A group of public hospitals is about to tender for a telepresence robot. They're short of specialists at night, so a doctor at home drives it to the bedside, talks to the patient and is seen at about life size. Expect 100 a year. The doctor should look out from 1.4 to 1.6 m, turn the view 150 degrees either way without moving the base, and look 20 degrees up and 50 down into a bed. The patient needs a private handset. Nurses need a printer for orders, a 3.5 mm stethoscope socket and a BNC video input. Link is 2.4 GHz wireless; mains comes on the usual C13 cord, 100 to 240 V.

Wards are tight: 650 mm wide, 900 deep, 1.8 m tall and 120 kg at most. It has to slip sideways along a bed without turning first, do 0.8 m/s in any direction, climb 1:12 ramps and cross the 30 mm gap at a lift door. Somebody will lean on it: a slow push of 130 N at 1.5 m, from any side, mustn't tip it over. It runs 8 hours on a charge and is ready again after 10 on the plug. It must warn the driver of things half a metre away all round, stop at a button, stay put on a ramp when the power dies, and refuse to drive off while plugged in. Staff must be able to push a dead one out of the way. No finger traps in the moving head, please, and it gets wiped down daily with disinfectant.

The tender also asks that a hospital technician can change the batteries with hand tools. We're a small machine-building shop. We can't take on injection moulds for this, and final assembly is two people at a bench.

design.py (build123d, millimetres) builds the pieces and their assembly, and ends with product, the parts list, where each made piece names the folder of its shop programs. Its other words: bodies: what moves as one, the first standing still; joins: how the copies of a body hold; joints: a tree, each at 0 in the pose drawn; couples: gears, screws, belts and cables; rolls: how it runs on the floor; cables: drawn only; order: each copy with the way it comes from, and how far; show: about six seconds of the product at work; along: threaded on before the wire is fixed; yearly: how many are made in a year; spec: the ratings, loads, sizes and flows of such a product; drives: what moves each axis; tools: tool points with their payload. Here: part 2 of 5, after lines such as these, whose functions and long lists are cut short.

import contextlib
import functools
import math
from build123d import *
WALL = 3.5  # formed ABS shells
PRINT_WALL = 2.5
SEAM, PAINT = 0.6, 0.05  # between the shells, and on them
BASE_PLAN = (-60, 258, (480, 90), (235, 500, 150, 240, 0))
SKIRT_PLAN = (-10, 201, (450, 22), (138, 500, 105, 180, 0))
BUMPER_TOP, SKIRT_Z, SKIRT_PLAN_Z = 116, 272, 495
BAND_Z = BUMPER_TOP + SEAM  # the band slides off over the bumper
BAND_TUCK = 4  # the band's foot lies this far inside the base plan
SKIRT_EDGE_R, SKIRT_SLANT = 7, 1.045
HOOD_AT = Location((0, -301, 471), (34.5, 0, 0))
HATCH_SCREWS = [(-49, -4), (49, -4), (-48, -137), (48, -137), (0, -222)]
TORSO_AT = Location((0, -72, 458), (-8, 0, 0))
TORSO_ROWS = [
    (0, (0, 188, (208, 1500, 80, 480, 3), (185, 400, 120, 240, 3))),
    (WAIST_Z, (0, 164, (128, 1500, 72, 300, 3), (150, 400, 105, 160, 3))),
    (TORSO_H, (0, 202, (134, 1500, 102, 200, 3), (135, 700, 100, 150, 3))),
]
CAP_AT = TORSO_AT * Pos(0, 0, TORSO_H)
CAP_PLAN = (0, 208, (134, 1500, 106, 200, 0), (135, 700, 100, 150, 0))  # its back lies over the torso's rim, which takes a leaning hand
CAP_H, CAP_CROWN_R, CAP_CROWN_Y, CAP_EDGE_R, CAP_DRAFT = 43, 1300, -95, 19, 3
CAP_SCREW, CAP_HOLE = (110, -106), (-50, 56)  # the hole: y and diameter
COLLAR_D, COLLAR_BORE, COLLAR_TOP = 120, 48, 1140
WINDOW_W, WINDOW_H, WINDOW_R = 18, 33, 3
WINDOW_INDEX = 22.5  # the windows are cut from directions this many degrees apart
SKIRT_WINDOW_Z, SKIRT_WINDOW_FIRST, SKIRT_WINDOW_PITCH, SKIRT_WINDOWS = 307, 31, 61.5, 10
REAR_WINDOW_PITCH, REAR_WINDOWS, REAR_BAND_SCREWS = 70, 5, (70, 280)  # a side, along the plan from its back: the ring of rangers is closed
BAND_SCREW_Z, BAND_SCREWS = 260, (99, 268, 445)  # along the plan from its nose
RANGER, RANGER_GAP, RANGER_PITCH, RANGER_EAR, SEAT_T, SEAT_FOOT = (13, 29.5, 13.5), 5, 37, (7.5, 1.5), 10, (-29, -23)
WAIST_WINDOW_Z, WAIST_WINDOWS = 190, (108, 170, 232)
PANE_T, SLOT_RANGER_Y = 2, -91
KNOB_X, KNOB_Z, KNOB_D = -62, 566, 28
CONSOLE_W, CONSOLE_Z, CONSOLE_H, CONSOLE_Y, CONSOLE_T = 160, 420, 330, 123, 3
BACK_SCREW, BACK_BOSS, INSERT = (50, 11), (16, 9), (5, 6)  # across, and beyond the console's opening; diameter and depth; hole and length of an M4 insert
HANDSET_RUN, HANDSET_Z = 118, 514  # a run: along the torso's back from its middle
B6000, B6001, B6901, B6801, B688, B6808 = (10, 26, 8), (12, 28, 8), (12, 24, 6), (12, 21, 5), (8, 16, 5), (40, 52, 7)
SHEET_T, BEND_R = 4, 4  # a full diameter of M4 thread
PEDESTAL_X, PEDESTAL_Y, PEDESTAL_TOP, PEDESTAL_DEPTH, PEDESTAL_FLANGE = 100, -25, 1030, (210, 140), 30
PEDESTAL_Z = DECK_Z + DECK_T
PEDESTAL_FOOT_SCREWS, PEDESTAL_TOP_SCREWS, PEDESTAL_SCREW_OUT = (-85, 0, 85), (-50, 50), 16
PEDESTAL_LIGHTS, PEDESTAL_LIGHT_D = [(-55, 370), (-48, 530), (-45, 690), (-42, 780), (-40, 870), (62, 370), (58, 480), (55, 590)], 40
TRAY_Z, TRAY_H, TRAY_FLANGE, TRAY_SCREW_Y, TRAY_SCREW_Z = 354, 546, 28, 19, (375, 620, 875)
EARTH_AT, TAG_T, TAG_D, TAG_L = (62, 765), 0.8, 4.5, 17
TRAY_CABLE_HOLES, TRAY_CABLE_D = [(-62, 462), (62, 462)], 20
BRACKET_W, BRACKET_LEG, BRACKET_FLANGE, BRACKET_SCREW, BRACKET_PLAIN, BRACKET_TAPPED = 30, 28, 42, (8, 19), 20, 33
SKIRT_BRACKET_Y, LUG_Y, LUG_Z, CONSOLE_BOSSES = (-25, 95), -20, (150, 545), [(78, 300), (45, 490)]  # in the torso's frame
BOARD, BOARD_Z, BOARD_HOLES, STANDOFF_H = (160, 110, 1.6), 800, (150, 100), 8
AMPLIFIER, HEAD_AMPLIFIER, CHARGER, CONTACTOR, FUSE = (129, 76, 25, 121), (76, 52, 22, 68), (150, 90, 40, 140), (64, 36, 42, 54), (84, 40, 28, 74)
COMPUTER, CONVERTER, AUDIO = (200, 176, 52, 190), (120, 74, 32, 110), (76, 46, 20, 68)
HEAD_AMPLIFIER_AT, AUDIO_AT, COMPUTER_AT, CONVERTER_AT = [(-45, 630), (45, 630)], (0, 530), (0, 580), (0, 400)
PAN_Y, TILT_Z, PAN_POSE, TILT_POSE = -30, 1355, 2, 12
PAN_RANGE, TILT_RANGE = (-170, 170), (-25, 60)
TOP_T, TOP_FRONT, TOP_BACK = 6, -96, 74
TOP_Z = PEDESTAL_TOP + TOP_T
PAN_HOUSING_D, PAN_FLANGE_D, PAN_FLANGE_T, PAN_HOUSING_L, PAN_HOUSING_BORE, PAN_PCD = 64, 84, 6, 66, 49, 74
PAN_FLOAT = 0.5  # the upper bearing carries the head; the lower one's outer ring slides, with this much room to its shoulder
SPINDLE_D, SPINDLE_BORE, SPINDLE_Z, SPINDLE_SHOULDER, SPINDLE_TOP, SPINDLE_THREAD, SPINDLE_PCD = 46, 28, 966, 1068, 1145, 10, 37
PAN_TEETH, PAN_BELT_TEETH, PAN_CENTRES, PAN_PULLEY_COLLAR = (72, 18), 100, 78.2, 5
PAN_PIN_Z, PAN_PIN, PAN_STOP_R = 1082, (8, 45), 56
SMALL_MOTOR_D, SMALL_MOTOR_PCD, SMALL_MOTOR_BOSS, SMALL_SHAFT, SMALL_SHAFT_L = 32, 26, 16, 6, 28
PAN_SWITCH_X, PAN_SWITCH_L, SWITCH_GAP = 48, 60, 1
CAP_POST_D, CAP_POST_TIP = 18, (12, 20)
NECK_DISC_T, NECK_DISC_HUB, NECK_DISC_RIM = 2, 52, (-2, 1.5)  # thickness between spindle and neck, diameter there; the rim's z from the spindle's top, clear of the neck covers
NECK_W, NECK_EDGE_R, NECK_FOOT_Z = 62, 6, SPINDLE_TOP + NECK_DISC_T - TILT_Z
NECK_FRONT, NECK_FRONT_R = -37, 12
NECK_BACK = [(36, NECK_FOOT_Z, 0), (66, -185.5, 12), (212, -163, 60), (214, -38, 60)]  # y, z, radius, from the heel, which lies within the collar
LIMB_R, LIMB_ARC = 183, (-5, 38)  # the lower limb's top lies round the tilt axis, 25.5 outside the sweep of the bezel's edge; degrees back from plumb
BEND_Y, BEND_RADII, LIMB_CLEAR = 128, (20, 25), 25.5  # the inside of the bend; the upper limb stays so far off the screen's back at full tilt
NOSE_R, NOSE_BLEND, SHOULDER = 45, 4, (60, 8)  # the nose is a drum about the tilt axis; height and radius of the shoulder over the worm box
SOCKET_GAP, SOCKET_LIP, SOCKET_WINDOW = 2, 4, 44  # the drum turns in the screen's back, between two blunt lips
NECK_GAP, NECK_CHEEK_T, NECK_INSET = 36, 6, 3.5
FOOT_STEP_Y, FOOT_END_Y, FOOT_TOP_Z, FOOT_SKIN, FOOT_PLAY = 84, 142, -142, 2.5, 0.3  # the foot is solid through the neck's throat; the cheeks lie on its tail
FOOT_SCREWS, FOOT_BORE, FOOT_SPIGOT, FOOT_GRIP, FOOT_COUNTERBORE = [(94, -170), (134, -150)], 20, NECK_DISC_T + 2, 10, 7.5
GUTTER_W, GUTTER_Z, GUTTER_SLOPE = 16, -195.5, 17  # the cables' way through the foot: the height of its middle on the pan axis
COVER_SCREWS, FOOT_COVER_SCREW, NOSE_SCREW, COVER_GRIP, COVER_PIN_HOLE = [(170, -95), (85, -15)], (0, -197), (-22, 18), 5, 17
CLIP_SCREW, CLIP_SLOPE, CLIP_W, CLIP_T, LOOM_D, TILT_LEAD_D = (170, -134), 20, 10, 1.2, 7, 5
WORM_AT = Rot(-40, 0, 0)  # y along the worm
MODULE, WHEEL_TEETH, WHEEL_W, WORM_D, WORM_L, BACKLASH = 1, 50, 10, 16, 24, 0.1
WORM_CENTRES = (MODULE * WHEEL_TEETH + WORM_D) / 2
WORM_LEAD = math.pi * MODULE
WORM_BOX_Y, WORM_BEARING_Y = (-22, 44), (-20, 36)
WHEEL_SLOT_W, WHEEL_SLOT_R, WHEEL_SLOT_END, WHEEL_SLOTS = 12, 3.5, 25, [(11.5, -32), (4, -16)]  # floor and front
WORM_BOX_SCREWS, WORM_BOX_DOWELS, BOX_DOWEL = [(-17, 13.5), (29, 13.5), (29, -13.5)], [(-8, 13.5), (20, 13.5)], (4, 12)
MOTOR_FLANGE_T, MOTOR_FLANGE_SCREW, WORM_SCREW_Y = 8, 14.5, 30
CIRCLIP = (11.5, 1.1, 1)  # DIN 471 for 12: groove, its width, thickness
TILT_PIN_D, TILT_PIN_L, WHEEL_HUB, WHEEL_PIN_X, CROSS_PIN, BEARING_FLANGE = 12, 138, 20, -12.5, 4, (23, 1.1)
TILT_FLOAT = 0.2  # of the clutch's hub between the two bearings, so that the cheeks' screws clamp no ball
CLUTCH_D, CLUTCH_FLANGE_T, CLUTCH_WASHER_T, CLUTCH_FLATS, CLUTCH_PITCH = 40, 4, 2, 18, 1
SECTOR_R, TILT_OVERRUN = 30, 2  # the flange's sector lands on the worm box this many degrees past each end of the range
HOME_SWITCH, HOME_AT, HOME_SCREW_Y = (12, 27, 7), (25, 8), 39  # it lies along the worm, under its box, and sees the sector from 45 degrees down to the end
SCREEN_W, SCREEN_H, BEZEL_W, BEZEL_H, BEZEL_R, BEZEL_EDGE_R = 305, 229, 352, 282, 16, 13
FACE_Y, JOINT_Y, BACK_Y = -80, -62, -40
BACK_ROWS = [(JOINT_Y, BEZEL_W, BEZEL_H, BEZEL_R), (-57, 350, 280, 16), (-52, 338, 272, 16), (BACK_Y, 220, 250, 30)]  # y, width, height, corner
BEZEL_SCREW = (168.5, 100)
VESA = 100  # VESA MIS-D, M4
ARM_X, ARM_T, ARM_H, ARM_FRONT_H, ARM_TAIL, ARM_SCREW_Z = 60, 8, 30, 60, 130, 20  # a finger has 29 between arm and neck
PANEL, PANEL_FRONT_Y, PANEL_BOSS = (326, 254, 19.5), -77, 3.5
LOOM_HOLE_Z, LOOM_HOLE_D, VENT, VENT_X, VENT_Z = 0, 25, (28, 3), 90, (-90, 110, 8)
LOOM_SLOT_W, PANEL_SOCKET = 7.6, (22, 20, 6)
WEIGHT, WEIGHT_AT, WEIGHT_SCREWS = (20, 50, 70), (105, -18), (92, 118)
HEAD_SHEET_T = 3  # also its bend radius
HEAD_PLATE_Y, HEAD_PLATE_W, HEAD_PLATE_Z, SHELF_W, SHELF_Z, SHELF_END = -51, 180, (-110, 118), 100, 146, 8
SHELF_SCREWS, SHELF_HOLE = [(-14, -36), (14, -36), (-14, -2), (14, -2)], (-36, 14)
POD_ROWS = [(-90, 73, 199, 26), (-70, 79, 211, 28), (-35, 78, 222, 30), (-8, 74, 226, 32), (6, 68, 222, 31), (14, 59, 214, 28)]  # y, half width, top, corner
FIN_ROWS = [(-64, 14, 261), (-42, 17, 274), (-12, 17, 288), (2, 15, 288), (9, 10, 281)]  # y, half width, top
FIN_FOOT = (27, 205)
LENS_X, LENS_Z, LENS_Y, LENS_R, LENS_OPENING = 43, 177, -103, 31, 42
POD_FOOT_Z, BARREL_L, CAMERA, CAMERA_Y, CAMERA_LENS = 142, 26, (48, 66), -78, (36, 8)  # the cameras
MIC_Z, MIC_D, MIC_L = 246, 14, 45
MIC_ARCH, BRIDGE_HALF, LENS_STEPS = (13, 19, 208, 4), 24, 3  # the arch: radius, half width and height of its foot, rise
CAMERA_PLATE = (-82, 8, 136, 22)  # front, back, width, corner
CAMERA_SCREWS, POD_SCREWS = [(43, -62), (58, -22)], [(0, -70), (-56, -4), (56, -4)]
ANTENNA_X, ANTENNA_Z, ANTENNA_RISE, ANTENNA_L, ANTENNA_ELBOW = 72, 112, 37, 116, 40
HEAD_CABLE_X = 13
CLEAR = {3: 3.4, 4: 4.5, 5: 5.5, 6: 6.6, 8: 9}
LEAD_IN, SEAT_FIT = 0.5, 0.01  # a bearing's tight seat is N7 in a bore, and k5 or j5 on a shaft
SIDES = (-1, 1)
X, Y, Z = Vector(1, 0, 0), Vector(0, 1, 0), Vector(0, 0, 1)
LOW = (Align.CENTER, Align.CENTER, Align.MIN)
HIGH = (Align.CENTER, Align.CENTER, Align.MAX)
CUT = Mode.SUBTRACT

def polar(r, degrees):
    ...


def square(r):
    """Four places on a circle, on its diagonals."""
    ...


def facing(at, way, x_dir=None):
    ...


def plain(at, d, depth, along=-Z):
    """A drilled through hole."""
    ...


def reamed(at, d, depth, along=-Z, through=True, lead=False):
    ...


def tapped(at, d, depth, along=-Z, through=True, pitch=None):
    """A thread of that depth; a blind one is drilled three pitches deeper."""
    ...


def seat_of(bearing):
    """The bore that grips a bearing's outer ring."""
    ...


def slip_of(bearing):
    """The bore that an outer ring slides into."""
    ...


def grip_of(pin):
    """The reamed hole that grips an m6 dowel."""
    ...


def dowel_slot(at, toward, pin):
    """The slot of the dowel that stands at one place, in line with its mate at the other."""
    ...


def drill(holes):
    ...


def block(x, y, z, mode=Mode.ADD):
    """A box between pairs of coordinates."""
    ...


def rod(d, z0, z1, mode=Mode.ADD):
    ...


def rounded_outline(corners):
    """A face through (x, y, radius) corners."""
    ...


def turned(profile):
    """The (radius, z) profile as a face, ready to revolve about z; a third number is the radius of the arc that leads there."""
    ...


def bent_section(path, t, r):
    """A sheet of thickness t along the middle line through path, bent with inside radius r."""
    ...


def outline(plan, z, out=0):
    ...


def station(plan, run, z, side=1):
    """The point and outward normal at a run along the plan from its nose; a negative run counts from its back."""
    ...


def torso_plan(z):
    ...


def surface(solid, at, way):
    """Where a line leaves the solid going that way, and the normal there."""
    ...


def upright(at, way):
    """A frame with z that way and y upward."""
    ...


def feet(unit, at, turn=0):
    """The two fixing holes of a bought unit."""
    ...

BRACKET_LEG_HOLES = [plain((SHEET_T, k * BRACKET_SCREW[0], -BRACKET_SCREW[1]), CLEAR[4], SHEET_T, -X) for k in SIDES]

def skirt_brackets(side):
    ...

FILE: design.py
def front_brackets(side):
    return [TORSO_AT * facing((side * PEDESTAL_X, LUG_Y, z), -Y, side * X) for z in LUG_Z]


def rear_brackets(side):
    return [TORSO_AT * facing((side * (PEDESTAL_X - SHEET_T), y, z), Y, -side * X) for y, z in CONSOLE_BOSSES]


# A pedestal side has its web's outer face on x = 0, and y from the pedestal's middle.
PEDESTAL_PATH = [(PEDESTAL_FLANGE, PEDESTAL_Z + SHEET_T / 2), (-SHEET_T / 2, PEDESTAL_Z + SHEET_T / 2), (-SHEET_T / 2, PEDESTAL_TOP - SHEET_T / 2), (-PEDESTAL_FLANGE, PEDESTAL_TOP - SHEET_T / 2)]
PEDESTAL_TAPER = (PEDESTAL_Z + 20, PEDESTAL_TOP - 20)
BRACKET_SEATS = [(frame * Pos(h["at"])).position for frame in skirt_brackets(1) + front_brackets(1) + rear_brackets(1) for h in BRACKET_LEG_HOLES]


def pedestal_holes(side):
    return (
        [tapped((0, side * (p.Y - PEDESTAL_Y), p.Z), 4, SHEET_T, -X) for p in BRACKET_SEATS]
        + [plain((-PEDESTAL_SCREW_OUT - SHEET_T, y, PEDESTAL_TOP), CLEAR[5], SHEET_T) for y in PEDESTAL_TOP_SCREWS]
        + [plain((0, side * TRAY_SCREW_Y, z), CLEAR[4], SHEET_T, -X) for z in TRAY_SCREW_Z]
        + [plain((0, side * y, z), PEDESTAL_LIGHT_D, SHEET_T, -X) for y, z in PEDESTAL_LIGHTS]
        + [plain((PEDESTAL_SCREW_OUT, y, PEDESTAL_Z + SHEET_T), CLEAR[6], SHEET_T) for y in PEDESTAL_FOOT_SCREWS]
    )


def make_pedestal_left(side=1):
    low, high = (d / 2 for d in PEDESTAL_DEPTH)
    edge = [(low, PEDESTAL_Z), (low, PEDESTAL_TAPER[0]), (high, PEDESTAL_TAPER[1]), (high, PEDESTAL_TOP)]
    with BuildPart() as web:
        extrude(Plane.XZ * bent_section(PEDESTAL_PATH, SHEET_T, BEND_R), low, both=True)
        with BuildSketch(Plane.YZ):
            Polygon(*edge, *[(-y, z) for y, z in edge[::-1]], align=None)
        extrude(amount=PEDESTAL_FLANGE, both=True, mode=Mode.INTERSECT)
        drill(pedestal_holes(side))
    return web.part


def make_pedestal_right():
    return make_pedestal_left(-1)


# The tray's front face is y = 0.
TRAY_HALF = PEDESTAL_X - SHEET_T
TRAY_PATH = [(-TRAY_HALF + SHEET_T / 2, TRAY_FLANGE), (-TRAY_HALF + SHEET_T / 2, SHEET_T / 2), (TRAY_HALF - SHEET_T / 2, SHEET_T / 2), (TRAY_HALF - SHEET_T / 2, TRAY_FLANGE)]
TRAY_UNITS = [("Head amplifier", HEAD_AMPLIFIER, at, 90, -1) for at in HEAD_AMPLIFIER_AT] + [("Audio amplifier", AUDIO, AUDIO_AT, 0, -1), ("Computer", COMPUTER, COMPUTER_AT, 90, 1), ("Converter", CONVERTER, CONVERTER_AT, 0, 1)]
BOARD_SCREWS = [(i * BOARD_HOLES[0] / 2, j * BOARD_HOLES[1] / 2) for i in (-1, 0, 1) for j in SIDES]
TRAY_HOLES = (
    [tapped((x, 0, z), 4, SHEET_T, Y) for _, *unit, _ in TRAY_UNITS for x, z in feet(*unit)]
    + [tapped((EARTH_AT[0], 0, EARTH_AT[1]), 4, SHEET_T, Y)]
    + [tapped((x, 0, BOARD_Z + z), 3, SHEET_T, Y) for x, z in BOARD_SCREWS]
    + [tapped((k * TRAY_HALF, TRAY_SCREW_Y, z), 4, SHEET_T, -k * X) for k in SIDES for z in TRAY_SCREW_Z]
    + [plain((x, 0, z), TRAY_CABLE_D, SHEET_T, Y) for x, z in TRAY_CABLE_HOLES]
)


def make_equipment_tray():
    with BuildPart() as tray:
        extrude(Pos(0, 0, TRAY_Z) * bent_section(TRAY_PATH, SHEET_T, BEND_R), TRAY_H, dir=Z)
        drill(TRAY_HOLES)
    return tray.part


def make_lower_controller():
    with BuildPart() as board:
        Box(*BOARD, align=LOW)
        drill(plain((*p, BOARD[2]), 3.2, BOARD[2]) for p in BOARD_SCREWS)
    return board.part


# ================================================================ pan drive

TOP_SCREWS = [(k * (PEDESTAL_X - PEDESTAL_SCREW_OUT - SHEET_T), PEDESTAL_Y - PAN_Y + y) for k in SIDES for y in PEDESTAL_TOP_SCREWS]
PAN_MOTOR_SCREWS = [(x, PAN_CENTRES + y) for x, y in square(SMALL_MOTOR_PCD / 2)]
CAP_CROWN_CENTRE = Vector(0, CAP_CROWN_Y, CAP_H - CAP_CROWN_R)
CAP_SCREW_WAYS = [Vector(k * CAP_SCREW[0], CAP_SCREW[1] - CAP_CROWN_Y, CAP_CROWN_R).normalized() for k in SIDES]
CAP_SCREW_FRAMES = [facing(CAP_CROWN_CENTRE + way * CAP_CROWN_R, way) for way in CAP_SCREW_WAYS]
CAP_SEATS = [Plane(CAP_AT * frame * Pos(0, 0, -WALL - PAINT)) for frame in CAP_SCREW_FRAMES]
CAP_POSTS = [(seat.origin.X, seat.origin.Y - PAN_Y) for seat in CAP_SEATS]
TOP_PLATE_HOLES = (
    [tapped((*p, TOP_T), 4, TOP_T) for p in square(PAN_PCD / 2)]
    + [tapped((PAN_SWITCH_X, 0, TOP_T), 8, TOP_T, pitch=1), plain((0, -PAN_STOP_R, TOP_T), 8.1, TOP_T)]
    + [plain((*p, TOP_T), 4, TOP_T) for p in CAP_POSTS]
    + [plain((*p, TOP_T), CLEAR[5], TOP_T) for p in TOP_SCREWS]
    + [plain((*p, TOP_T), 4, TOP_T) for p in PAN_MOTOR_SCREWS]  # oversize, to tighten the belt
)


def make_top_plate(drilled=True):
    with BuildPart() as plate:
        with BuildSketch():
            with Locations((0, (TOP_FRONT + TOP_BACK) / 2 - PAN_Y)):
                RectangleRounded(2 * PEDESTAL_X - 4, TOP_BACK - TOP_FRONT, 12)
            with Locations((0, TOP_FRONT - PAN_Y)):  # ears for the cap's posts
                RectangleRounded(2 * CAP_SCREW[0] + CAP_POST_D + 2, CAP_POST_D + 6, 8, align=(Align.CENTER, Align.MIN))
            Circle(PAN_HOUSING_D / 2 + 0.15, mode=CUT)
            with Locations((0, PAN_CENTRES)):
                SlotCenterToCenter(1, SMALL_MOTOR_BOSS + 0.4, rotation=90, mode=CUT)
        extrude(amount=TOP_T)
        drill(TOP_PLATE_HOLES * drilled)
    return plate.part


def make_cap_post():
    """It carries the shoulder cap, so that each half of the torso comes off by itself. Its tip leans toward +x."""
    high, lean = CAP_SEATS[0].origin.Z - TOP_Z, CAP_SEATS[0].z_dir.get_angle(Z)
    with BuildPart() as post:
        rod(CAP_POST_D, 0, high - CAP_POST_TIP[1] / 2)
        with Locations(Location((0, 0, high), (0, lean, 0))):
            rod(CAP_POST_TIP[0], -CAP_POST_TIP[1], 0)
            rod(PILOT[3.5], -12, 0, CUT)
        rod(PILOT[3.5], 0, 12, CUT)
    return post.part


PAN_FOOT = PAN_FLANGE_T - PAN_HOUSING_L
PAN_HOUSING_OUTSIDE = [(PAN_HOUSING_D / 2 - 1, PAN_FOOT), (PAN_HOUSING_D / 2, PAN_FOOT + 1), (PAN_HOUSING_D / 2, 0), (PAN_FLANGE_D / 2, 0), (PAN_FLANGE_D / 2, PAN_FLANGE_T)]
PAN_UPPER_SEAT, PAN_LOWER_SEAT = (  # radius, depth
    [(B6808[1] / 2 + LEAD_IN, 0), (d / 2, LEAD_IN), (d / 2, deep), (PAN_HOUSING_BORE / 2, deep)] for d, deep in ((seat_of(B6808), B6808[2]), (slip_of(B6808), B6808[2] + PAN_FLOAT))
)
PAN_HOUSING_HOLES = [plain((*p, PAN_FLANGE_T), CLEAR[4], PAN_FLANGE_T) for p in square(PAN_PCD / 2)]


def make_pan_housing():
    with BuildPart() as housing:
        revolve(turned(PAN_HOUSING_OUTSIDE + [(r, PAN_FLANGE_T - z) for r, z in PAN_UPPER_SEAT] + [(r, PAN_FOOT + z) for r, z in PAN_LOWER_SEAT[::-1]]), Axis.Z)
        drill(PAN_HOUSING_HOLES)
    return housing.part


PAN_SPACER = (43.5, PAN_HOUSING_L - 2 * B6808[2], 40.2)  # outside, length, bore


def make_pan_spacer():
    with BuildPart() as spacer:  # between the inner rings, so that the nut's force passes no ball
        rod(PAN_SPACER[0], 0, PAN_SPACER[1])
        rod(PAN_SPACER[2], 0, PAN_SPACER[1], CUT)
    return spacer.part


SPINDLE_L, SPINDLE_SEAT = SPINDLE_TOP - SPINDLE_Z, SPINDLE_SHOULDER - SPINDLE_Z
SPINDLE_JOURNAL = (B6808[0] + 0.6 * SEAT_FIT) / 2  # j5
SPINDLE_OUTSIDE = [(SPINDLE_JOURNAL - 1, 0), (SPINDLE_JOURNAL, 1), (SPINDLE_JOURNAL, SPINDLE_SEAT), (SPINDLE_D / 2, SPINDLE_SEAT), (SPINDLE_D / 2, SPINDLE_L - LEAD_IN), (SPINDLE_D / 2 - LEAD_IN, SPINDLE_L)]
SPINDLE_HOLES = [tapped((*p, SPINDLE_L), 4, 11, through=False) for p in square(SPINDLE_PCD / 2)] + [reamed((0, SPINDLE_D / 2, PAN_PIN_Z - SPINDLE_Z), grip_of(PAN_PIN[0]), (SPINDLE_D - SPINDLE_BORE) / 2, -Y)]


def make_pan_spindle():
    with BuildPart() as spindle:  # M40 x 1.5 at its foot
        revolve(turned(SPINDLE_OUTSIDE + [(SPINDLE_BORE / 2, SPINDLE_L), (SPINDLE_BORE / 2, 0)]), Axis.Z)
        drill(SPINDLE_HOLES + [PULLEY_LOCK])
    return spindle.part


# ================================================================ neck and tilt drive

def in_neck(frame, y, z):
    return tuple((frame * Pos(0, y, z)).position)[1:]


def on_limb(angle, y):
    """The place at that y on the line that touches the lower limb's arc at that angle."""
    return y, (y * math.sin(math.radians(angle)) - LIMB_R) / math.cos(math.radians(angle))


SHOULDER_Y, FULL_TILT = WORM_BOX_Y[0] - NECK_INSET, Rot(TILT_RANGE[1], 0, 0)
UNDERSIDE = in_neck(FULL_TILT, BACK_Y + LIMB_CLEAR, 0)
NECK_OUTLINE = [
    (NECK_FRONT, NECK_FOOT_Z, 0), *NECK_BACK, (*in_neck(WORM_AT, SHOULDER_Y, SHOULDER[0]), SHOULDER[1]), (*in_neck(WORM_AT, SHOULDER_Y, 0), 0), (*UNDERSIDE, 0),
    (BEND_Y, UNDERSIDE[1] - (BEND_Y - UNDERSIDE[0]) / math.tan(math.radians(TILT_RANGE[1])), BEND_RADII[0]), (*on_limb(LIMB_ARC[1], BEND_Y), BEND_RADII[1]),
    (*polar(LIMB_R / math.cos(math.radians(LIMB_ARC[1] - LIMB_ARC[0]) / 2), sum(LIMB_ARC) / 2 - 90), LIMB_R), (*on_limb(LIMB_ARC[0], NECK_FRONT), NECK_FRONT_R),
]


@functools.cache
def neck_outline(inset=0):
    """The neck's side view, drawn in by inset everywhere but at its foot."""
    with BuildSketch() as sketch:
        add(rounded_outline([(y, z - inset * (z == NECK_FOOT_Z), r) for y, z, r in NECK_OUTLINE]))
        with Locations(Rot(0, 0, WORM_AT.orientation.X + 45)):
            Circle(NOSE_R)
        fillet(sketch.vertices().filter_by(lambda v: abs(Vector(v).length - NOSE_R) < 0.01), NOSE_BLEND)
        if inset:
            offset(amount=-inset)
    return sketch.sketch.face()


@functools.cache
def foot_outline():
    """The covers lie over its top and front; its underside is the neck's own."""
    front = NECK_FRONT + FOOT_SKIN
    with BuildSketch() as sketch:
        with Locations((front, FOOT_TOP_Z)):
            Rectangle(FOOT_END_Y - front, LIMB_R, align=(Align.MIN, Align.MAX))
        Circle(LIMB_R + FOOT_SKIN, mode=CUT)
        fillet(sketch.vertices().group_by(Axis.X)[0].sort_by(Axis.Y)[-1], NECK_FRONT_R - FOOT_SKIN)
        add(neck_outline(), mode=Mode.INTERSECT)
    return sketch.sketch.face()


COVER_SEAT, FOOT_SPIGOT_D = NECK_GAP / 2 + NECK_CHEEK_T, SPINDLE_BORE - 0.3
GUTTER = Location((0, 0, GUTTER_Z), (GUTTER_SLOPE, 0, 0))  # y along it
FOOT_TOP_HOLES = [plain((*p, NECK_FOOT_Z + FOOT_GRIP), CLEAR[4], FOOT_GRIP) for p in square(SPINDLE_PCD / 2)]
FOOT_SIDE_HOLES = [tapped((k * NECK_GAP / 2, *p), 5, (NECK_GAP - GUTTER_W) / 2 + 1, -k * X) for k in SIDES for p in FOOT_SCREWS] + [tapped((k * COVER_SEAT, *FOOT_COVER_SCREW), 4, 7, -k * X, through=False) for k in SIDES]


def foot_body(play=0):
    side = Face(foot_outline().outer_wire().offset_2d(play)) if play else foot_outline()
    with BuildPart() as body:
        extrude(Plane.YZ * side, COVER_SEAT + play, both=True)
        for k in SIDES:
            block((k * (NECK_GAP / 2 + play), k * NECK_W), (FOOT_STEP_Y + play, LIMB_R), (NECK_FOOT_Z, 0), CUT)
    return body.part


NECK_DISC_PROFILE = [
    (SPINDLE_BORE / 2, 0), (SPINDLE_D / 2 + 0.2, 0), (SPINDLE_D / 2 + 0.2, NECK_DISC_RIM[0]), (COLLAR_D / 2 - 0.5, NECK_DISC_RIM[0]), (COLLAR_D / 2, NECK_DISC_RIM[0] + 0.5),
    (COLLAR_D / 2, NECK_DISC_RIM[1] - 1), (COLLAR_D / 2 - 1, NECK_DISC_RIM[1]), (NECK_DISC_HUB / 2, NECK_DISC_RIM[1]), (NECK_DISC_HUB / 2, NECK_DISC_T), (SPINDLE_BORE / 2, NECK_DISC_T),
]


def make_neck_disc():
    """It keeps fingers out between neck and collar. Its origin lies on the spindle's top."""
    with BuildPart() as disc:
        revolve(turned(NECK_DISC_PROFILE), Axis.Z)
        drill(plain((*p, NECK_DISC_T), CLEAR[4], NECK_DISC_T) for p in square(SPINDLE_PCD / 2))
    return disc.part


def make_neck_foot():
    body = foot_body()
    with BuildPart() as foot:
        add(body)
        rod(FOOT_SPIGOT_D, NECK_FOOT_Z - FOOT_SPIGOT, NECK_FOOT_Z)
        chamfer(foot.edges().group_by(Axis.Z)[0], LEAD_IN)
        rod(FOOT_BORE, NECK_FOOT_Z - FOOT_SPIGOT, 0, CUT)
        with BuildSketch(Plane(GUTTER * Rot(90, 0, 0))), Locations((0, NECK_GAP)):
            SlotCenterToCenter(2 * NECK_GAP, GUTTER_W, rotation=90)
        extrude(amount=-LIMB_R, mode=CUT)
        with Locations(*square(SPINDLE_PCD / 2)):
            rod(FOOT_COUNTERBORE, NECK_FOOT_Z + FOOT_GRIP, 0, CUT)
        drill(FOOT_TOP_HOLES + FOOT_SIDE_HOLES)
    return foot.part


# A cheek lies flat: its x and y are the neck's y and z.
BOX_SCREWS, BOX_DOWELS = ([in_neck(WORM_AT, y, WORM_CENTRES + z) for y, z in places] for places in (WORM_BOX_SCREWS, WORM_BOX_DOWELS))
NECK_CHEEK_FITS = [reamed((0, 0, NECK_CHEEK_T), seat_of(B6801), NECK_CHEEK_T, lead=True), reamed((*BOX_DOWELS[0], NECK_CHEEK_T), BOX_DOWEL[0], NECK_CHEEK_T)]  # they set the worm's centre distance
NECK_CHEEK_SLOT = dowel_slot(BOX_DOWELS[1], BOX_DOWELS[0], BOX_DOWEL[0])  # it lies along the worm, so that it leaves that distance alone
NECK_CHEEK_HOLES = (
    [plain((*p, NECK_CHEEK_T), CLEAR[5], NECK_CHEEK_T) for p in FOOT_SCREWS]
    + [plain((*p, NECK_CHEEK_T), CLEAR[3], NECK_CHEEK_T) for p in BOX_SCREWS]
    + [tapped((*p, NECK_CHEEK_T), 4, NECK_CHEEK_T) for p in (*COVER_SCREWS, NOSE_SCREW, CLIP_SCREW)]
    + [tapped((*in_neck(WORM_AT, HOME_SCREW_Y, HOME_AT[1]), NECK_CHEEK_T), 3, NECK_CHEEK_T)]
)


def make_neck_cheek(drilled=True):
    with BuildPart() as cheek:
        extrude(neck_outline(NECK_INSET), NECK_CHEEK_T, dir=Z)
        block((-LIMB_R, FOOT_STEP_Y + FOOT_PLAY), (2 * NECK_FOOT_Z, FOOT_TOP_Z), (0, NECK_CHEEK_T), CUT)
        if drilled:
            extrude(NECK_CHEEK_SLOT, NECK_CHEEK_T, dir=Z, mode=CUT)
            drill(NECK_CHEEK_FITS + NECK_CHEEK_HOLES)
    return cheek.part


COVER_SPLIT = Plane((0, 0, 0), z_dir=(WORM_AT * Pos(Y)).position)  # through the tilt pin, so that the covers come off with the head in place


def neck_half(side):
    half, foot = NECK_W / 2, foot_body(FOOT_PLAY)
    with BuildPart() as cover:
        extrude(Plane.YZ * neck_outline(), half, dir=X)
        fillet(cover.edges().group_by(Axis.X)[-1].filter_by(lambda e: e.center().Z > NECK_FOOT_Z + 0.1), NECK_EDGE_R)
        extrude(Plane.YZ * neck_outline(PRINT_WALL + 0.5), half - PRINT_WALL - 1, dir=X, mode=CUT)
        add(foot, mode=CUT)
        with Locations(Plane.YZ):
            with Locations(*COVER_SCREWS, FOOT_COVER_SCREW, NOSE_SCREW):
                rod(13, COVER_SEAT, half - 1)
                rod(CLEAR[4], COVER_SEAT, half, CUT)
                rod(9, COVER_SEAT + COVER_GRIP, half, CUT)
            rod(COVER_PIN_HOLE, 0, half, CUT)
        if side > 0:  # the head's loom is laid into this slot, and swings in it; it is too narrow for a finger
            with BuildSketch(Plane.YZ.offset(HEAD_CABLE_X)):
                Polygon((0, 0), polar(2 * NOSE_R, 180 + TILT_RANGE[0]), polar(2 * NOSE_R, 195 + TILT_RANGE[1]), align=None)
            extrude(amount=LOOM_SLOT_W / 2, both=True, mode=CUT)
        else:
            mirror(about=Plane.YZ, mode=Mode.REPLACE)
    return cover.part


def make_neck_cover_left(side=1):
    half = neck_half(side)
    with BuildPart() as cover:
        add(half)
        split(bisect_by=COVER_SPLIT.offset(SEAM / 2), keep=Keep.TOP)
    return cover.part


def make_neck_cover_right():
    return make_neck_cover_left(-1)


def make_neck_nose():
    halves = [neck_half(side) for side in SIDES]
    with BuildPart() as nose:
        add(halves)
        split(bisect_by=COVER_SPLIT.offset(-SEAM / 2), keep=Keep.BOTTOM)
    return nose.part


# Worm box, worm and motor flange lie along z, which is the worm's axis; the wheel is at +y.
WORM_FRAME = WORM_AT * Pos(0, 0, WORM_CENTRES) * Rot(-90, 0, 0)
BOX_BORES = [(seat_of(B6001), WORM_BEARING_Y[1]), (19, WORM_BEARING_Y[0] + B688[2]), (B688[1], WORM_BEARING_Y[0] - 0.5), (13, WORM_BOX_Y[0])]  # diameter, floor; the front bearing floats
CLUTCH_ROOM = CLUTCH_D + 3
WORM_BOX_FITS = [reamed((NECK_GAP / 2, -z, y), grip_of(BOX_DOWEL[0]), NECK_GAP, -X) for y, z in WORM_BOX_DOWELS]
FLANGE_SCREWS = [(i * MOTOR_FLANGE_SCREW, j * MOTOR_FLANGE_SCREW) for i in SIDES for j in SIDES]
WORM_BOX_HOLES = (
    [tapped((k * NECK_GAP / 2, -z, y), 3, 7.5, -k * X, through=False) for k in SIDES for y, z in WORM_BOX_SCREWS]
    + [tapped((*p, WORM_BOX_Y[1]), 3, 7, through=False) for p in FLANGE_SCREWS]
    + [plain((0, -NECK_GAP / 2, WORM_SCREW_Y), 6, 9, Y)]  # for the key of the worm's set screw
)


def make_worm_box():
    with BuildPart() as box:
        block((-NECK_GAP / 2, NECK_GAP / 2), (-NECK_GAP / 2, NECK_GAP / 2), WORM_BOX_Y)
        for d, floor in BOX_BORES:
            rod(d, floor, WORM_BOX_Y[1], CUT)
        with Locations((0, 0, WORM_BOX_Y[1])):
            Cone(seat_of(B6001) / 2, seat_of(B6001) / 2 + LEAD_IN, LEAD_IN, align=HIGH, mode=CUT)
        with Locations(facing((0, WORM_CENTRES, 0), X)):
            rod(CLUTCH_ROOM, -NECK_GAP, NECK_GAP, CUT)
        for floor, front in WHEEL_SLOTS:
            with BuildSketch(Plane.XZ.offset(-floor)), Locations((0, (front + WHEEL_SLOT_END) / 2)):
                RectangleRounded(WHEEL_SLOT_W, WHEEL_SLOT_END - front, WHEEL_SLOT_R)
            extrude(amount=-NECK_GAP, mode=CUT)
        drill(WORM_BOX_HOLES + WORM_BOX_FITS)
    return box.part


TILT_MOTOR_SCREWS = [polar(SMALL_MOTOR_PCD / 2, 90 * k) for k in range(4)]
FLANGE_W, FLANGE_COUNTERBORE, FLANGE_RECESS = NECK_GAP - 0.5, (6, 3.5), 22


def make_motor_flange():
    with BuildPart() as flange:  # it also clamps the outer ring of the worm's rear bearing, which takes the thrust both ways
        Box(FLANGE_W, FLANGE_W, MOTOR_FLANGE_T, align=LOW)
        rod(SMALL_MOTOR_BOSS + 0.1, 0, MOTOR_FLANGE_T, CUT)
        rod(FLANGE_RECESS, 0, FLANGE_COUNTERBORE[1], CUT)
        with Locations(*TILT_MOTOR_SCREWS):
            rod(CLEAR[3], 0, MOTOR_FLANGE_T, CUT)
            rod(FLANGE_COUNTERBORE[0], 0, FLANGE_COUNTERBORE[1], CUT)
        drill(plain((*p, MOTOR_FLANGE_T), CLEAR[3], MOTOR_FLANGE_T) for p in FLANGE_SCREWS)
    return flange.part


WORM_TIP, WORM_ROOT, WORM_END = WORM_D / 2 + MODULE, WORM_D / 2 - 1.25 * MODULE, WORM_BOX_Y[1] + 3
WORM_COLLAR_R, WORM_RELIEF_R, WORM_RELIEF_END, WORM_HUB_R, WORM_SOCKET = 5.25, 6.5, 19, 7.25, 24
WORM_CHAMFER = WORM_TIP - WORM_RELIEF_R  # at both ends of the thread, to below its root, so that it runs out blunt
WORM_JOURNALS = [(bearing[0] + 0.6 * SEAT_FIT) / 2 for bearing in (B688, B6001)]  # j5
WORM_PROFILE = [
    (WORM_JOURNALS[1] - LEAD_IN, WORM_END), (WORM_JOURNALS[1], WORM_END - LEAD_IN), (WORM_JOURNALS[1], WORM_BEARING_Y[1]), (WORM_HUB_R, WORM_BEARING_Y[1]), (WORM_HUB_R, WORM_RELIEF_END),
    (WORM_RELIEF_R, WORM_RELIEF_END), (WORM_RELIEF_R, -WORM_L / 2), (WORM_COLLAR_R, -WORM_L / 2),
    (WORM_COLLAR_R, WORM_BEARING_Y[0] + B688[2]), (WORM_JOURNALS[0], WORM_BEARING_Y[0] + B688[2]), (WORM_JOURNALS[0], WORM_BEARING_Y[0] + LEAD_IN), (WORM_JOURNALS[0] - LEAD_IN, WORM_BEARING_Y[0]),
]
WORM_GROOVE = WORM_LEAD / 2 - 2 * 1.25 * MODULE * math.tan(math.radians(20))  # at its root
WORM_TURN = 90 + WHEEL_TEETH * ((TILT_POSE - WORM_AT.orientation.X) % (360 / WHEEL_TEETH))  # in mesh with the wheel
WORM_SET_SCREW = tapped((*polar(WORM_HUB_R, -90 - WORM_TURN), WORM_SCREW_Y), 3, WORM_HUB_R - SMALL_SHAFT / 2, polar(-1, -90 - WORM_TURN))


def make_worm():
    flank = (WORM_TIP + 0.2 - WORM_ROOT) * math.tan(math.radians(20))
    with BuildSketch(Plane.XZ) as section:
        Polygon((WORM_ROOT, -WORM_GROOVE / 2), (WORM_TIP + 0.2, -WORM_GROOVE / 2 - flank), (WORM_TIP + 0.2, WORM_GROOVE / 2 + flank), (WORM_ROOT, WORM_GROOVE / 2), align=None)
    groove = sweep(section.sketch, Helix(WORM_LEAD, WORM_LEAD, WORM_D / 2), is_frenet=True)
    turns, clip_groove = math.ceil(WORM_L / 2 / WORM_LEAD) + 1, make_sleeve(2 * WORM_HUB_R, CIRCLIP[1], CIRCLIP[0])
    with BuildPart() as worm:
        with Locations(Rot(0, 0, 45)):
            rod(2 * WORM_TIP, -WORM_L / 2, WORM_L / 2)
        chamfer(worm.edges().filter_by(GeomType.CIRCLE), WORM_CHAMFER)
        for k in range(-turns, turns):
            add(Pos(0, 0, k * WORM_LEAD) * groove, mode=CUT)
        revolve(turned([(0, WORM_END)] + WORM_PROFILE + [(0, WORM_BEARING_Y[0])]), Axis.Z)
        add(Pos(0, 0, WORM_BOX_Y[1]) * clip_groove, mode=CUT)
        drill([reamed((0, 0, WORM_END), SMALL_SHAFT, WORM_SOCKET, through=False, lead=True), WORM_SET_SCREW])
    return worm.part

# The clutch's hub lies along z, which is the tilt axis; its x is the head's z.
TILT_BEARING_X = NECK_GAP / 2 - BEARING_FLANGE[1]
HUB_HALF, HUB_COLLAR, HUB_END = TILT_BEARING_X - TILT_FLOAT / 2, 14.5, 0.5
HUB_FLANGE_Z, HUB_FLAT_Z = -WHEEL_W / 2 - CLUTCH_FLANGE_T, WHEEL_W / 2 - 0.5
HUB_SIDES = {k: [(HUB_COLLAR / 2, k * HUB_HALF), (HUB_COLLAR / 2, k * (HUB_HALF - HUB_END)), (WHEEL_HUB / 2 - LEAD_IN, k * (HUB_HALF - HUB_END)), (WHEEL_HUB / 2, k * (HUB_HALF - HUB_END - LEAD_IN)), (WHEEL_HUB / 2, z)] for k, z in ((1, -WHEEL_W / 2), (-1, HUB_FLANGE_Z))}
HUB_PIN_HOLE = reamed((WHEEL_HUB / 2, 0, WHEEL_PIN_X), grip_of(CROSS_PIN), WHEEL_HUB, -X)
STOP_OFFSET = WORM_CENTRES - NECK_GAP / 2
STOP_TURNS = [WORM_AT.orientation.X - limit - k * TILT_OVERRUN for k, limit in zip(SIDES, TILT_RANGE)]


@functools.cache
def sector_outline():
    with BuildSketch() as sketch:
        Circle(SECTOR_R)
        for turn in STOP_TURNS:
            with Locations(Rot(0, 0, turn) * Pos(STOP_OFFSET, 0)):
                Rectangle(SECTOR_R, 2 * SECTOR_R, align=(Align.MIN, Align.CENTER), mode=CUT)
        with Locations(Rot(0, 0, sum(STOP_TURNS) / 2) * Pos(STOP_OFFSET, 0)):
            Rectangle(SECTOR_R, STOP_OFFSET, align=(Align.MIN, Align.CENTER), mode=CUT)
        Circle(CLUTCH_D / 2)
        fillet(sketch.vertices().filter_by(lambda v: abs(Vector(v).length - CLUTCH_D / 2) < 0.01 and any(abs(Vector(v).dot(Vector(polar(1, turn))) - STOP_OFFSET) < 0.01 for turn in STOP_TURNS)), 5)
    return sketch.sketch.face()


def make_clutch_hub():
    with BuildPart() as hub:  # M20 x 1 on its longer end
        revolve(turned([(0, HUB_HALF)] + HUB_SIDES[1] + HUB_SIDES[-1][::-1] + [(0, -HUB_HALF)]), Axis.Z)
        extrude(Pos(0, 0, HUB_FLANGE_Z) * sector_outline(), CLUTCH_FLANGE_T, dir=Z)
        for k in SIDES:  # flats key the washer, so that a slip cannot turn the nut
            block((k * CLUTCH_FLATS / 2, k * WHEEL_HUB), (-WHEEL_HUB, WHEEL_HUB), (HUB_FLAT_Z, HUB_HALF), CUT)
        drill([reamed((0, 0, HUB_HALF), TILT_PIN_D, 2 * HUB_HALF, lead=True), HUB_PIN_HOLE])
    return hub.part


def make_clutch_washer():
    with BuildPart() as washer:
        with BuildSketch():
            Circle(WHEEL_HUB / 2 + 0.15)
            Rectangle(CLUTCH_FLATS + 0.3, CLUTCH_D, mode=Mode.INTERSECT)
        hole = extrude(amount=CLUTCH_WASHER_T, mode=Mode.PRIVATE)
        rod(CLUTCH_D, 0, CLUTCH_WASHER_T)
        add(hole, mode=CUT)
    return washer.part


WHEEL_HELIX, WHEEL_TIP = math.degrees(math.atan(MODULE / WORM_D)), MODULE * (WHEEL_TEETH / 2 + 1.5)


def gear_outline(teeth, backlash):
    """Involute teeth of 20 degrees, the first on +x."""
    pitch, pressure = MODULE * teeth / 2, math.radians(20)
    involute = lambda a: math.tan(a) - a
    half = lambda r: math.degrees((math.pi * MODULE / 2 - backlash) / (2 * pitch) + involute(pressure) - involute(math.acos(pitch * math.cos(pressure) / r)))
    radii = [pitch - 1.25 * MODULE, pitch, WHEEL_TIP]
    edges = []
    for k in range(teeth):
        mid = 360 * k / teeth
        up, down = ([polar(r, mid + side * half(r)) for r in radii] for side in SIDES)
        edges += [Edge.make_three_point_arc(*up), Edge.make_line(up[2], down[2]), Edge.make_three_point_arc(*down[::-1]), Edge.make_line(down[0], polar(radii[0], mid + 360 / teeth - half(radii[0])))]
    return Face(Wire(edges))


def make_worm_wheel():
    twist = math.degrees(WHEEL_W * math.tan(math.radians(WHEEL_HELIX)) / (MODULE * WHEEL_TEETH / 2))
    with BuildPart() as wheel:
        add(Solid.extrude_linear_with_rotation(Location((0, 0, -WHEEL_W / 2), (0, 0, -twist / 2)) * gear_outline(WHEEL_TEETH, BACKLASH), (0, 0, 0), (0, 0, WHEEL_W), twist))
        Torus(WORM_CENTRES, WORM_D / 2 - MODULE, mode=CUT)  # its throat wraps the worm
        rod(WHEEL_HUB + 0.05, -WHEEL_W, WHEEL_W, CUT)
    return wheel.part


TILT_PIN_R = TILT_PIN_D / 2 - 0.01
TILT_PIN_HALF = [(TILT_PIN_R - LEAD_IN, TILT_PIN_L / 2), (TILT_PIN_R, TILT_PIN_L / 2 - LEAD_IN)]
TILT_PIN_HOLES = [reamed((TILT_PIN_R, 0, z), CROSS_PIN, TILT_PIN_D, -X) for z in (-ARM_X - ARM_T / 2, WHEEL_PIN_X, ARM_X + ARM_T / 2)]


def make_tilt_pin():
    with BuildPart() as pin:
        revolve(turned([(0, TILT_PIN_L / 2)] + TILT_PIN_HALF + [(r, -z) for r, z in TILT_PIN_HALF[::-1]] + [(0, -TILT_PIN_L / 2)]), Axis.Z)
        drill(TILT_PIN_HOLES)
    return pin.part


# ================================================================ head

# An arm lies flat: its x and y are the head's y and z.
ARM_TAIL_Z = WEIGHT_AT[1]
ARM_OUTLINE = [
    (HEAD_PLATE_Y, -ARM_FRONT_H / 2, 0), (-36, -ARM_FRONT_H / 2, 6), (-16, -ARM_H / 2, 10), (20, -ARM_H / 2, 20), (75, ARM_TAIL_Z - ARM_H / 2, 20), (ARM_TAIL, ARM_TAIL_Z - ARM_H / 2, 6),
    (ARM_TAIL, ARM_TAIL_Z + ARM_H / 2, 6), (80, ARM_TAIL_Z + ARM_H / 2, 20), (25, ARM_H / 2, 20), (-16, ARM_H / 2, 10), (-36, ARM_FRONT_H / 2, 6), (HEAD_PLATE_Y, ARM_FRONT_H / 2, 0),
]
ARM_HOLES = (
    [reamed((0, 0, ARM_T), TILT_PIN_D, ARM_T, lead=True), reamed((0, ARM_H / 2, ARM_T / 2), grip_of(CROSS_PIN), ARM_H, -Y, lead=True)]
    + [tapped((HEAD_PLATE_Y, k * ARM_SCREW_Z, ARM_T / 2), 4, 11, X, through=False) for k in SIDES]
    + [tapped((y, ARM_TAIL_Z, ARM_T), 5, ARM_T) for y in WEIGHT_SCREWS]
)


def make_head_arm(drilled=True):
    with BuildPart() as arm:
        extrude(rounded_outline(ARM_OUTLINE), ARM_T, dir=Z)
        drill(ARM_HOLES * drilled)
    return arm.part


WEIGHT_HOLES = [plain((y - WEIGHT_AT[0], 0, WEIGHT[0]), CLEAR[5], WEIGHT[0]) for y in WEIGHT_SCREWS]


def make_counterweight():
    with BuildPart() as weight:
        Box(WEIGHT[1], WEIGHT[2], WEIGHT[0], align=LOW)
        drill(WEIGHT_HOLES)
    return weight.part


PLATE_FRONT_Y = HEAD_PLATE_Y - HEAD_SHEET_T
HEAD_PLATE_PATH = [(HEAD_PLATE_Y - HEAD_SHEET_T / 2, HEAD_PLATE_Z[0]), (HEAD_PLATE_Y - HEAD_SHEET_T / 2, SHELF_Z - HEAD_SHEET_T / 2), (SHELF_END, SHELF_Z - HEAD_SHEET_T / 2)]
HEAD_PLATE_SIDE = [(HEAD_PLATE_W / 2, HEAD_PLATE_Z[0], 10), (HEAD_PLATE_W / 2, HEAD_PLATE_Z[1], 10), (SHELF_W / 2, HEAD_PLATE_Z[1], 6)]
VESA_SCREWS = [(i * VESA / 2, j * VESA / 2) for i in SIDES for j in SIDES]
ARM_SCREWS = [(i * (ARM_X + ARM_T / 2), j * ARM_SCREW_Z) for i in SIDES for j in SIDES]
HEAD_PLATE_HOLES = (
    [tapped((*p, SHELF_Z), 3, HEAD_SHEET_T) for p in SHELF_SCREWS]
    + [plain((x, PLATE_FRONT_Y, z), CLEAR[4], HEAD_SHEET_T, Y) for x, z in VESA_SCREWS + ARM_SCREWS]
    + [plain((HEAD_CABLE_X, PLATE_FRONT_Y, LOOM_HOLE_Z), LOOM_HOLE_D, HEAD_SHEET_T, Y), plain((0, SHELF_HOLE[0], SHELF_Z), SHELF_HOLE[1], HEAD_SHEET_T)]
)


def make_head_plate():
    side = HEAD_PLATE_SIDE + [(SHELF_W / 2, SHELF_Z + 1, 0)]
    with BuildPart() as plate:
        extrude(Plane.YZ * bent_section(HEAD_PLATE_PATH, HEAD_SHEET_T, HEAD_SHEET_T), HEAD_PLATE_W, both=True)
        extrude(Plane.XZ * rounded_outline(side + [(-x, z, r) for x, z, r in side[::-1]]), 100, both=True, mode=Mode.INTERSECT)
        drill(HEAD_PLATE_HOLES)
    return plate.part


BEZEL_SCREWS = [(i * BEZEL_SCREW[0], j * BEZEL_SCREW[1]) for i in SIDES for j in SIDES]
BOSS_D, PILOT = 7, {2.9: 2.3, 3.5: 2.8}


def across(y):
    """The plane at that y, with x across, y upward and z forward."""
    return Plane.XZ.offset(-y)


def make_bezel():
    with BuildPart() as room:
        with BuildSketch(across(JOINT_Y)):
            RectangleRounded(BEZEL_W - 2 * PRINT_WALL, BEZEL_H - 2 * PRINT_WALL, BEZEL_R - PRINT_WALL)
        extrude(amount=JOINT_Y - PANEL_FRONT_Y)
        fillet(room.edges().group_by(Axis.Y)[0], BEZEL_EDGE_R - PRINT_WALL - 1)
        with Locations(across(JOINT_Y)), Locations(*BEZEL_SCREWS):  # bosses
            rod(BOSS_D + 1, 0, JOINT_Y - PANEL_FRONT_Y, CUT)
    with BuildPart() as bezel:
        with BuildSketch(across(JOINT_Y)):
            RectangleRounded(BEZEL_W, BEZEL_H, BEZEL_R)
        extrude(amount=JOINT_Y - FACE_Y)
        fillet(bezel.edges().group_by(Axis.Y)[0], BEZEL_EDGE_R)
        add(room.part, mode=CUT)
        for y, flare in ((FACE_Y, 4), (PANEL_FRONT_Y, 0)):
            with BuildSketch(across(y)):
                RectangleRounded(SCREEN_W + flare, SCREEN_H + flare, 1 + flare / 2)
        loft(mode=CUT)
        with Locations(across(JOINT_Y)), Locations(*BEZEL_SCREWS):
            rod(PILOT[2.9], 0, 11, CUT)
    return bezel.part


def back_body(inset=0):
    rows = [(y - inset * (y > JOINT_Y + 5), w - 2 * inset, h - 2 * inset, r - inset) for y, w, h, r in BACK_ROWS]
    return Solid.make_loft([(across(y) * RectangleRounded(w, h, r, mode=Mode.PRIVATE)).wire() for y, w, h, r in rows], True)


def make_screen_back():
    outside, room, half = back_body(), back_body(PRINT_WALL), NECK_W / 2 + SOCKET_GAP
    lip = math.sqrt((NOSE_R + SOCKET_GAP + SOCKET_LIP) ** 2 - BACK_Y**2)
    with BuildPart() as back:
        add(outside)
        add(room, mode=CUT)
        with Locations(across(JOINT_Y)), Locations(*BEZEL_SCREWS):
            rod(BOSS_D + 2, 0, -7)
            rod(3.2, 0, -12, CUT)
            rod(6.2, -3, -12, CUT)
        with Locations(across(HEAD_PLATE_Y)):
            with Locations(*VESA_SCREWS):
                rod(12, 0, HEAD_PLATE_Y - BACK_Y + 1)
                rod(CLEAR[4], 0, -20, CUT)
                rod(8.5, -4, -20, CUT)
            with Locations(*[(k * ANTENNA_X, ANTENNA_Z) for k in SIDES]):
                rod(6.5, 0, -20, CUT)
        with BuildSketch(Plane.YZ):  # the socket's lips stand square on the neck's drum, so that it draws no finger in
            Polygon((0, 0), (BACK_Y, lip), (BACK_Y, -lip), align=None)
        extrude(amount=half, both=True)
        with Locations(Plane.YZ):
            rod(2 * (NOSE_R + SOCKET_GAP), -half, half, CUT)
        with BuildSketch(across(BACK_Y)):
            Rectangle(2 * half, SOCKET_WINDOW)
            with GridLocations(2 * ARM_X + ARM_T, 0, 2, 1):
                Rectangle(ARM_T + 1, ARM_FRONT_H + 1)
            with Locations(*[(k * VENT_X, z) for k in SIDES for z in range(*VENT_Z)]):
                SlotOverall(*VENT)
        extrude(amount=PRINT_WALL, mode=CUT)
        block((-SHELF_W / 2 - 0.5, SHELF_W / 2 + 0.5), (JOINT_Y, HEAD_PLATE_Y + 1), (BEZEL_H / 2 - 12, BEZEL_H), CUT)  # the shelf's neck
        with Locations((0, SHELF_HOLE[0] - 5, 0)):
            rod(SHELF_HOLE[1], BEZEL_H / 2 - 22, BEZEL_H, CUT)  # the cameras' leads
    return back.part


CAMERA_PLATE_Z = SHELF_Z + HEAD_SHEET_T
CAMERA_HOLES = [(k * x, y) for k in SIDES for x, y in CAMERA_SCREWS]


def make_camera_plate():
    with BuildPart() as plate:
        with BuildSketch():
            with Locations((0, sum(CAMERA_PLATE[:2]) / 2)):
                RectangleRounded(CAMERA_PLATE[2], CAMERA_PLATE[1] - CAMERA_PLATE[0], CAMERA_PLATE[3])
            for d, places in ((CLEAR[3], CAMERA_HOLES + POD_SCREWS + SHELF_SCREWS), (SHELF_HOLE[1], [(0, SHELF_HOLE[0])])):
                with Locations(*places):
                    Circle(d / 2, mode=CUT)
        extrude(amount=HEAD_SHEET_T)
    return plate.part


def ends_in(rows, inset):
    """The rows, the first and the last drawn in along their run."""
    return [(rows[0][0] + inset, *rows[0][1:]), *rows[1:-1], (rows[-1][0] - inset, *rows[-1][1:])]


def pod_body(inset=0):
    def section(y, half, top, r):
        half, top, r, foot = half - inset, top - inset, r - inset, POD_FOOT_Z - inset
        return (across(y) * rounded_outline([(-half, foot, 0), (half, foot, 0), (half, top, r), (-half, top, r)])).outer_wire()

    return Solid.make_loft([section(*row) for row in ends_in(POD_ROWS, inset)])


def fin_body(inset=0):
    def section(y, half, top):
        half, top, foot = half - inset, top - inset, (FIN_FOOT[0] - inset, FIN_FOOT[1] - 10 - inset)
        side = [(foot[0] + 8, y, foot[1]), (FIN_FOOT[0] - inset, y, FIN_FOOT[1] + 10), (half, y, top - half)]
        flank = lambda k: Edge.make_three_point_arc(*[(k * x, y, z) for x, y, z in side])
        return Wire([flank(1), Edge.make_three_point_arc(side[2], (0, y, top), (-half, y, top - half)), flank(-1), Edge.make_line((-side[0][0], y, foot[1]), side[0])])

    return Solid.make_loft([section(*row) for row in ends_in(FIN_ROWS, inset)])


def arch_outline(inset):
    r, half, foot = MIC_ARCH[0] - inset, MIC_ARCH[1] - inset, MIC_ARCH[2]
    with BuildSketch() as sketch:
        with Locations((0, MIC_Z)):
            Circle(r)
        Polygon((-half, foot), (half, foot), (r, MIC_Z), (-r, MIC_Z), align=None)
    return sketch.sketch


def make_camera_pod():
    outside, rooms = [pod_body(), fin_body()], [pod_body(PRINT_WALL), fin_body(PRINT_WALL)]
    barrel = turned([(0, 0), (LENS_R, 0), (LENS_R, BARREL_L - 4), (LENS_R - 4, BARREL_L, -4), (0, BARREL_L)])
    with BuildPart() as posts:
        with Locations(*POD_SCREWS):
            rod(BOSS_D + 1, CAMERA_PLATE_Z, POD_ROWS[3][2])
        add(pod_body(1), mode=Mode.INTERSECT)
    with BuildPart() as pod:
        add(outside)
        with Locations(across(LENS_Y + BARREL_L)), Locations(*[(k * LENS_X, LENS_Z) for k in SIDES]):
            add(Solid.revolve(barrel, 360, Axis.Z))
        with BuildSketch(across(LENS_Y + BARREL_L)), Locations((0, LENS_Z)):  # a bridge joins the two hoods
            Rectangle(2 * LENS_X, 2 * BRIDGE_HALF)
        extrude(amount=BARREL_L - 4)
        with BuildSketch(across(FIN_ROWS[0][0] + 1)):  # an arch stands round the microphone
            for inset, mode in ((0, Mode.ADD), (PRINT_WALL, CUT)):
                add(arch_outline(inset), mode=mode)
        extrude(amount=1 + MIC_ARCH[3])
        for room in rooms:
            add(room, mode=CUT)
        add(posts.part)
        with Locations(across(LENS_Y + BARREL_L)), Locations(*[(k * LENS_X, LENS_Z) for k in SIDES]):
            rod(LENS_OPENING, 0, BARREL_L, CUT)
            for k in range(1, LENS_STEPS + 1):  # stepped rings against glare
                rod(LENS_OPENING + 3 * k, BARREL_L - 2 * (LENS_STEPS + 1 - k), BARREL_L, CUT)
        with Locations(across(FIN_ROWS[0][0])), Locations((0, MIC_Z)):
            rod(MIC_D + 5, -1, -25)
            rod(MIC_D + 0.2, 0, -25, CUT)
        with Locations(*POD_SCREWS):
            rod(PILOT[2.9], CAMERA_PLATE_Z, CAMERA_PLATE_Z + 9, CUT)
    return pod.part


# ================================================================ shells


@functools.cache
def band_body(inset=0, past=0):
    tuck = BAND_TUCK / (SKIRT_Z - BAND_Z)
    return Solid.make_loft([outline(BASE_PLAN, z, -inset - tuck * (SKIRT_Z - z)) for z in (BAND_Z - past, SKIRT_Z + past)], True)


@functools.cache
def skirt_sides(inset=0):
    return Solid.make_loft([outline(plan, z, -inset * SKIRT_SLANT) for plan, z in ((BASE_PLAN, SKIRT_Z), (SKIRT_PLAN, SKIRT_PLAN_Z))], True)


@functools.cache
def skirt_body(inset=0):
    body = skirt_sides(inset).split(Plane(HOOD_AT).offset(-inset), Keep.BOTTOM).split(Plane(TORSO_AT).offset(-inset), Keep.BOTTOM).solid()
    tops = body.faces().filter_by(GeomType.PLANE).sort_by(Axis.Z)[1:]
    return body.fillet(SKIRT_EDGE_R - inset, list({edge for top in tops for edge in top.edges()}))


@functools.cache
def torso_body(inset=0):
    return Solid.make_loft([outline(plan, z, -inset) for z, plan in TORSO_ROWS], True)


@functools.cache
def cap_body(inset=0, past=0):
    lean = math.tan(math.radians(CAP_DRAFT))
    sides = Solid.make_loft([outline(CAP_PLAN, z, -inset - lean * z) for z in (-past, CAP_H + 10)], True)
    body = (sides & Location((0, CAP_CROWN_Y, CAP_H - CAP_CROWN_R), (90, 0, 0)) * Rot(0, 0, -90) * Solid.make_sphere(CAP_CROWN_R - inset)).solid()
    return body.fillet(CAP_EDGE_R - inset, body.faces().sort_by(Axis.Z)[-1].edges())


def on_skin(body, plan, run, z, side):
    """A frame on the skin at a run along the plan; its z points out, level."""
    at, way = station(plan, run, z, side)
    return upright(surface(body, at, way)[0], way)


def ranger_behind(window, room):
    """The frame on the back of the ranger that looks through that window."""
    way, top = Plane(window).z_dir, Z * RANGER[1] / 2
    return upright(surface(room, window.position + top, way)[0] - top - way * (RANGER[2] + RANGER_GAP), way)


SKIRT_RUNS = [SKIRT_WINDOW_FIRST + k * SKIRT_WINDOW_PITCH for k in range(SKIRT_WINDOWS)] + [-(k + 0.5) * REAR_WINDOW_PITCH for k in range(REAR_WINDOWS)][::-1]
SKIRT_WINDOW_FRAMES = [on_skin(skirt_sides(), BASE_PLAN, run, SKIRT_WINDOW_Z, side) for side in SIDES for run in SKIRT_RUNS]
WAIST_WINDOW_FRAMES = [on_skin(torso_body(), torso_plan(WAIST_WINDOW_Z), run, WAIST_WINDOW_Z, side) for side in SIDES for run in WAIST_WINDOWS]
SKIRT_RANGERS = [ranger_behind(window, skirt_sides(WALL)) for window in SKIRT_WINDOW_FRAMES]
WAIST_RANGERS = [ranger_behind(window, torso_body(WALL)) for window in WAIST_WINDOW_FRAMES]
SLOT_RANGER = Location((0, SLOT_RANGER_Y, WAIST_WINDOW_Z + 3), (90 - TORSO_AT.orientation.X, 0, 90))  # it lies across the slot and looks level, straight ahead
BAND_SCREW_FRAMES = [facing(*surface(band_body(), *station(BASE_PLAN, run, BAND_SCREW_Z, side))) for side in SIDES for run in (*BAND_SCREWS, *[-run for run in REAR_BAND_SCREWS])]
BAND_SEAM_Y = BASE_PLAN[0]  # at the widest line, so that each part draws straight off
BAND_SCREWS_OF = {end: [frame for frame in BAND_SCREW_FRAMES if end * (frame.position.Y - BAND_SEAM_Y) > 0] for end in SIDES}
KNOB_FRAME = upright(*surface(torso_body(), (KNOB_X, 0, KNOB_Z), -Y))
HANDSET_FRAME = upright(*surface(torso_body(), *station(torso_plan(HANDSET_Z), -HANDSET_RUN, HANDSET_Z, -1)))
BACK_SCREWS = [(i * BACK_SCREW[0], CONSOLE_Z + j * (CONSOLE_H / 2 + BACK_SCREW[1])) for i in SIDES for j in SIDES]
BACK_SCREW_FRAMES = [facing(*surface(torso_body(), (x, 0, z), Y)) for x, z in BACK_SCREWS]
SKIRT_SCREW_FRAMES = [bracket * Pos(BRACKET_TAPPED, 0, WALL) for side in SIDES for bracket in skirt_brackets(side)]
HATCH_SCREW_FRAMES = [HOOD_AT * Pos(*p) for p in HATCH_SCREWS]


def through_wall(frames, d):
    return [plain(frame.position + Plane(frame).z_dir, d, WALL + 1, -Plane(frame).z_dir) for frame in frames]


def window_turn(frame):
    """The step of the indexing fixture that lies nearest to the way a window looks."""
    way = Plane(frame).z_dir
    return WINDOW_INDEX * round(math.degrees(math.atan2(way.X, -way.Y)) / WINDOW_INDEX)


def cut_windows(frames):
    with BuildSketch(*[Plane(upright(frame.position, (-Y).rotate(Axis.Z, window_turn(frame)))) for frame in frames]) as windows:
        RectangleRounded(WINDOW_W, WINDOW_H, WINDOW_R)
    return extrude(windows.sketch, 20, both=True, mode=Mode.PRIVATE)
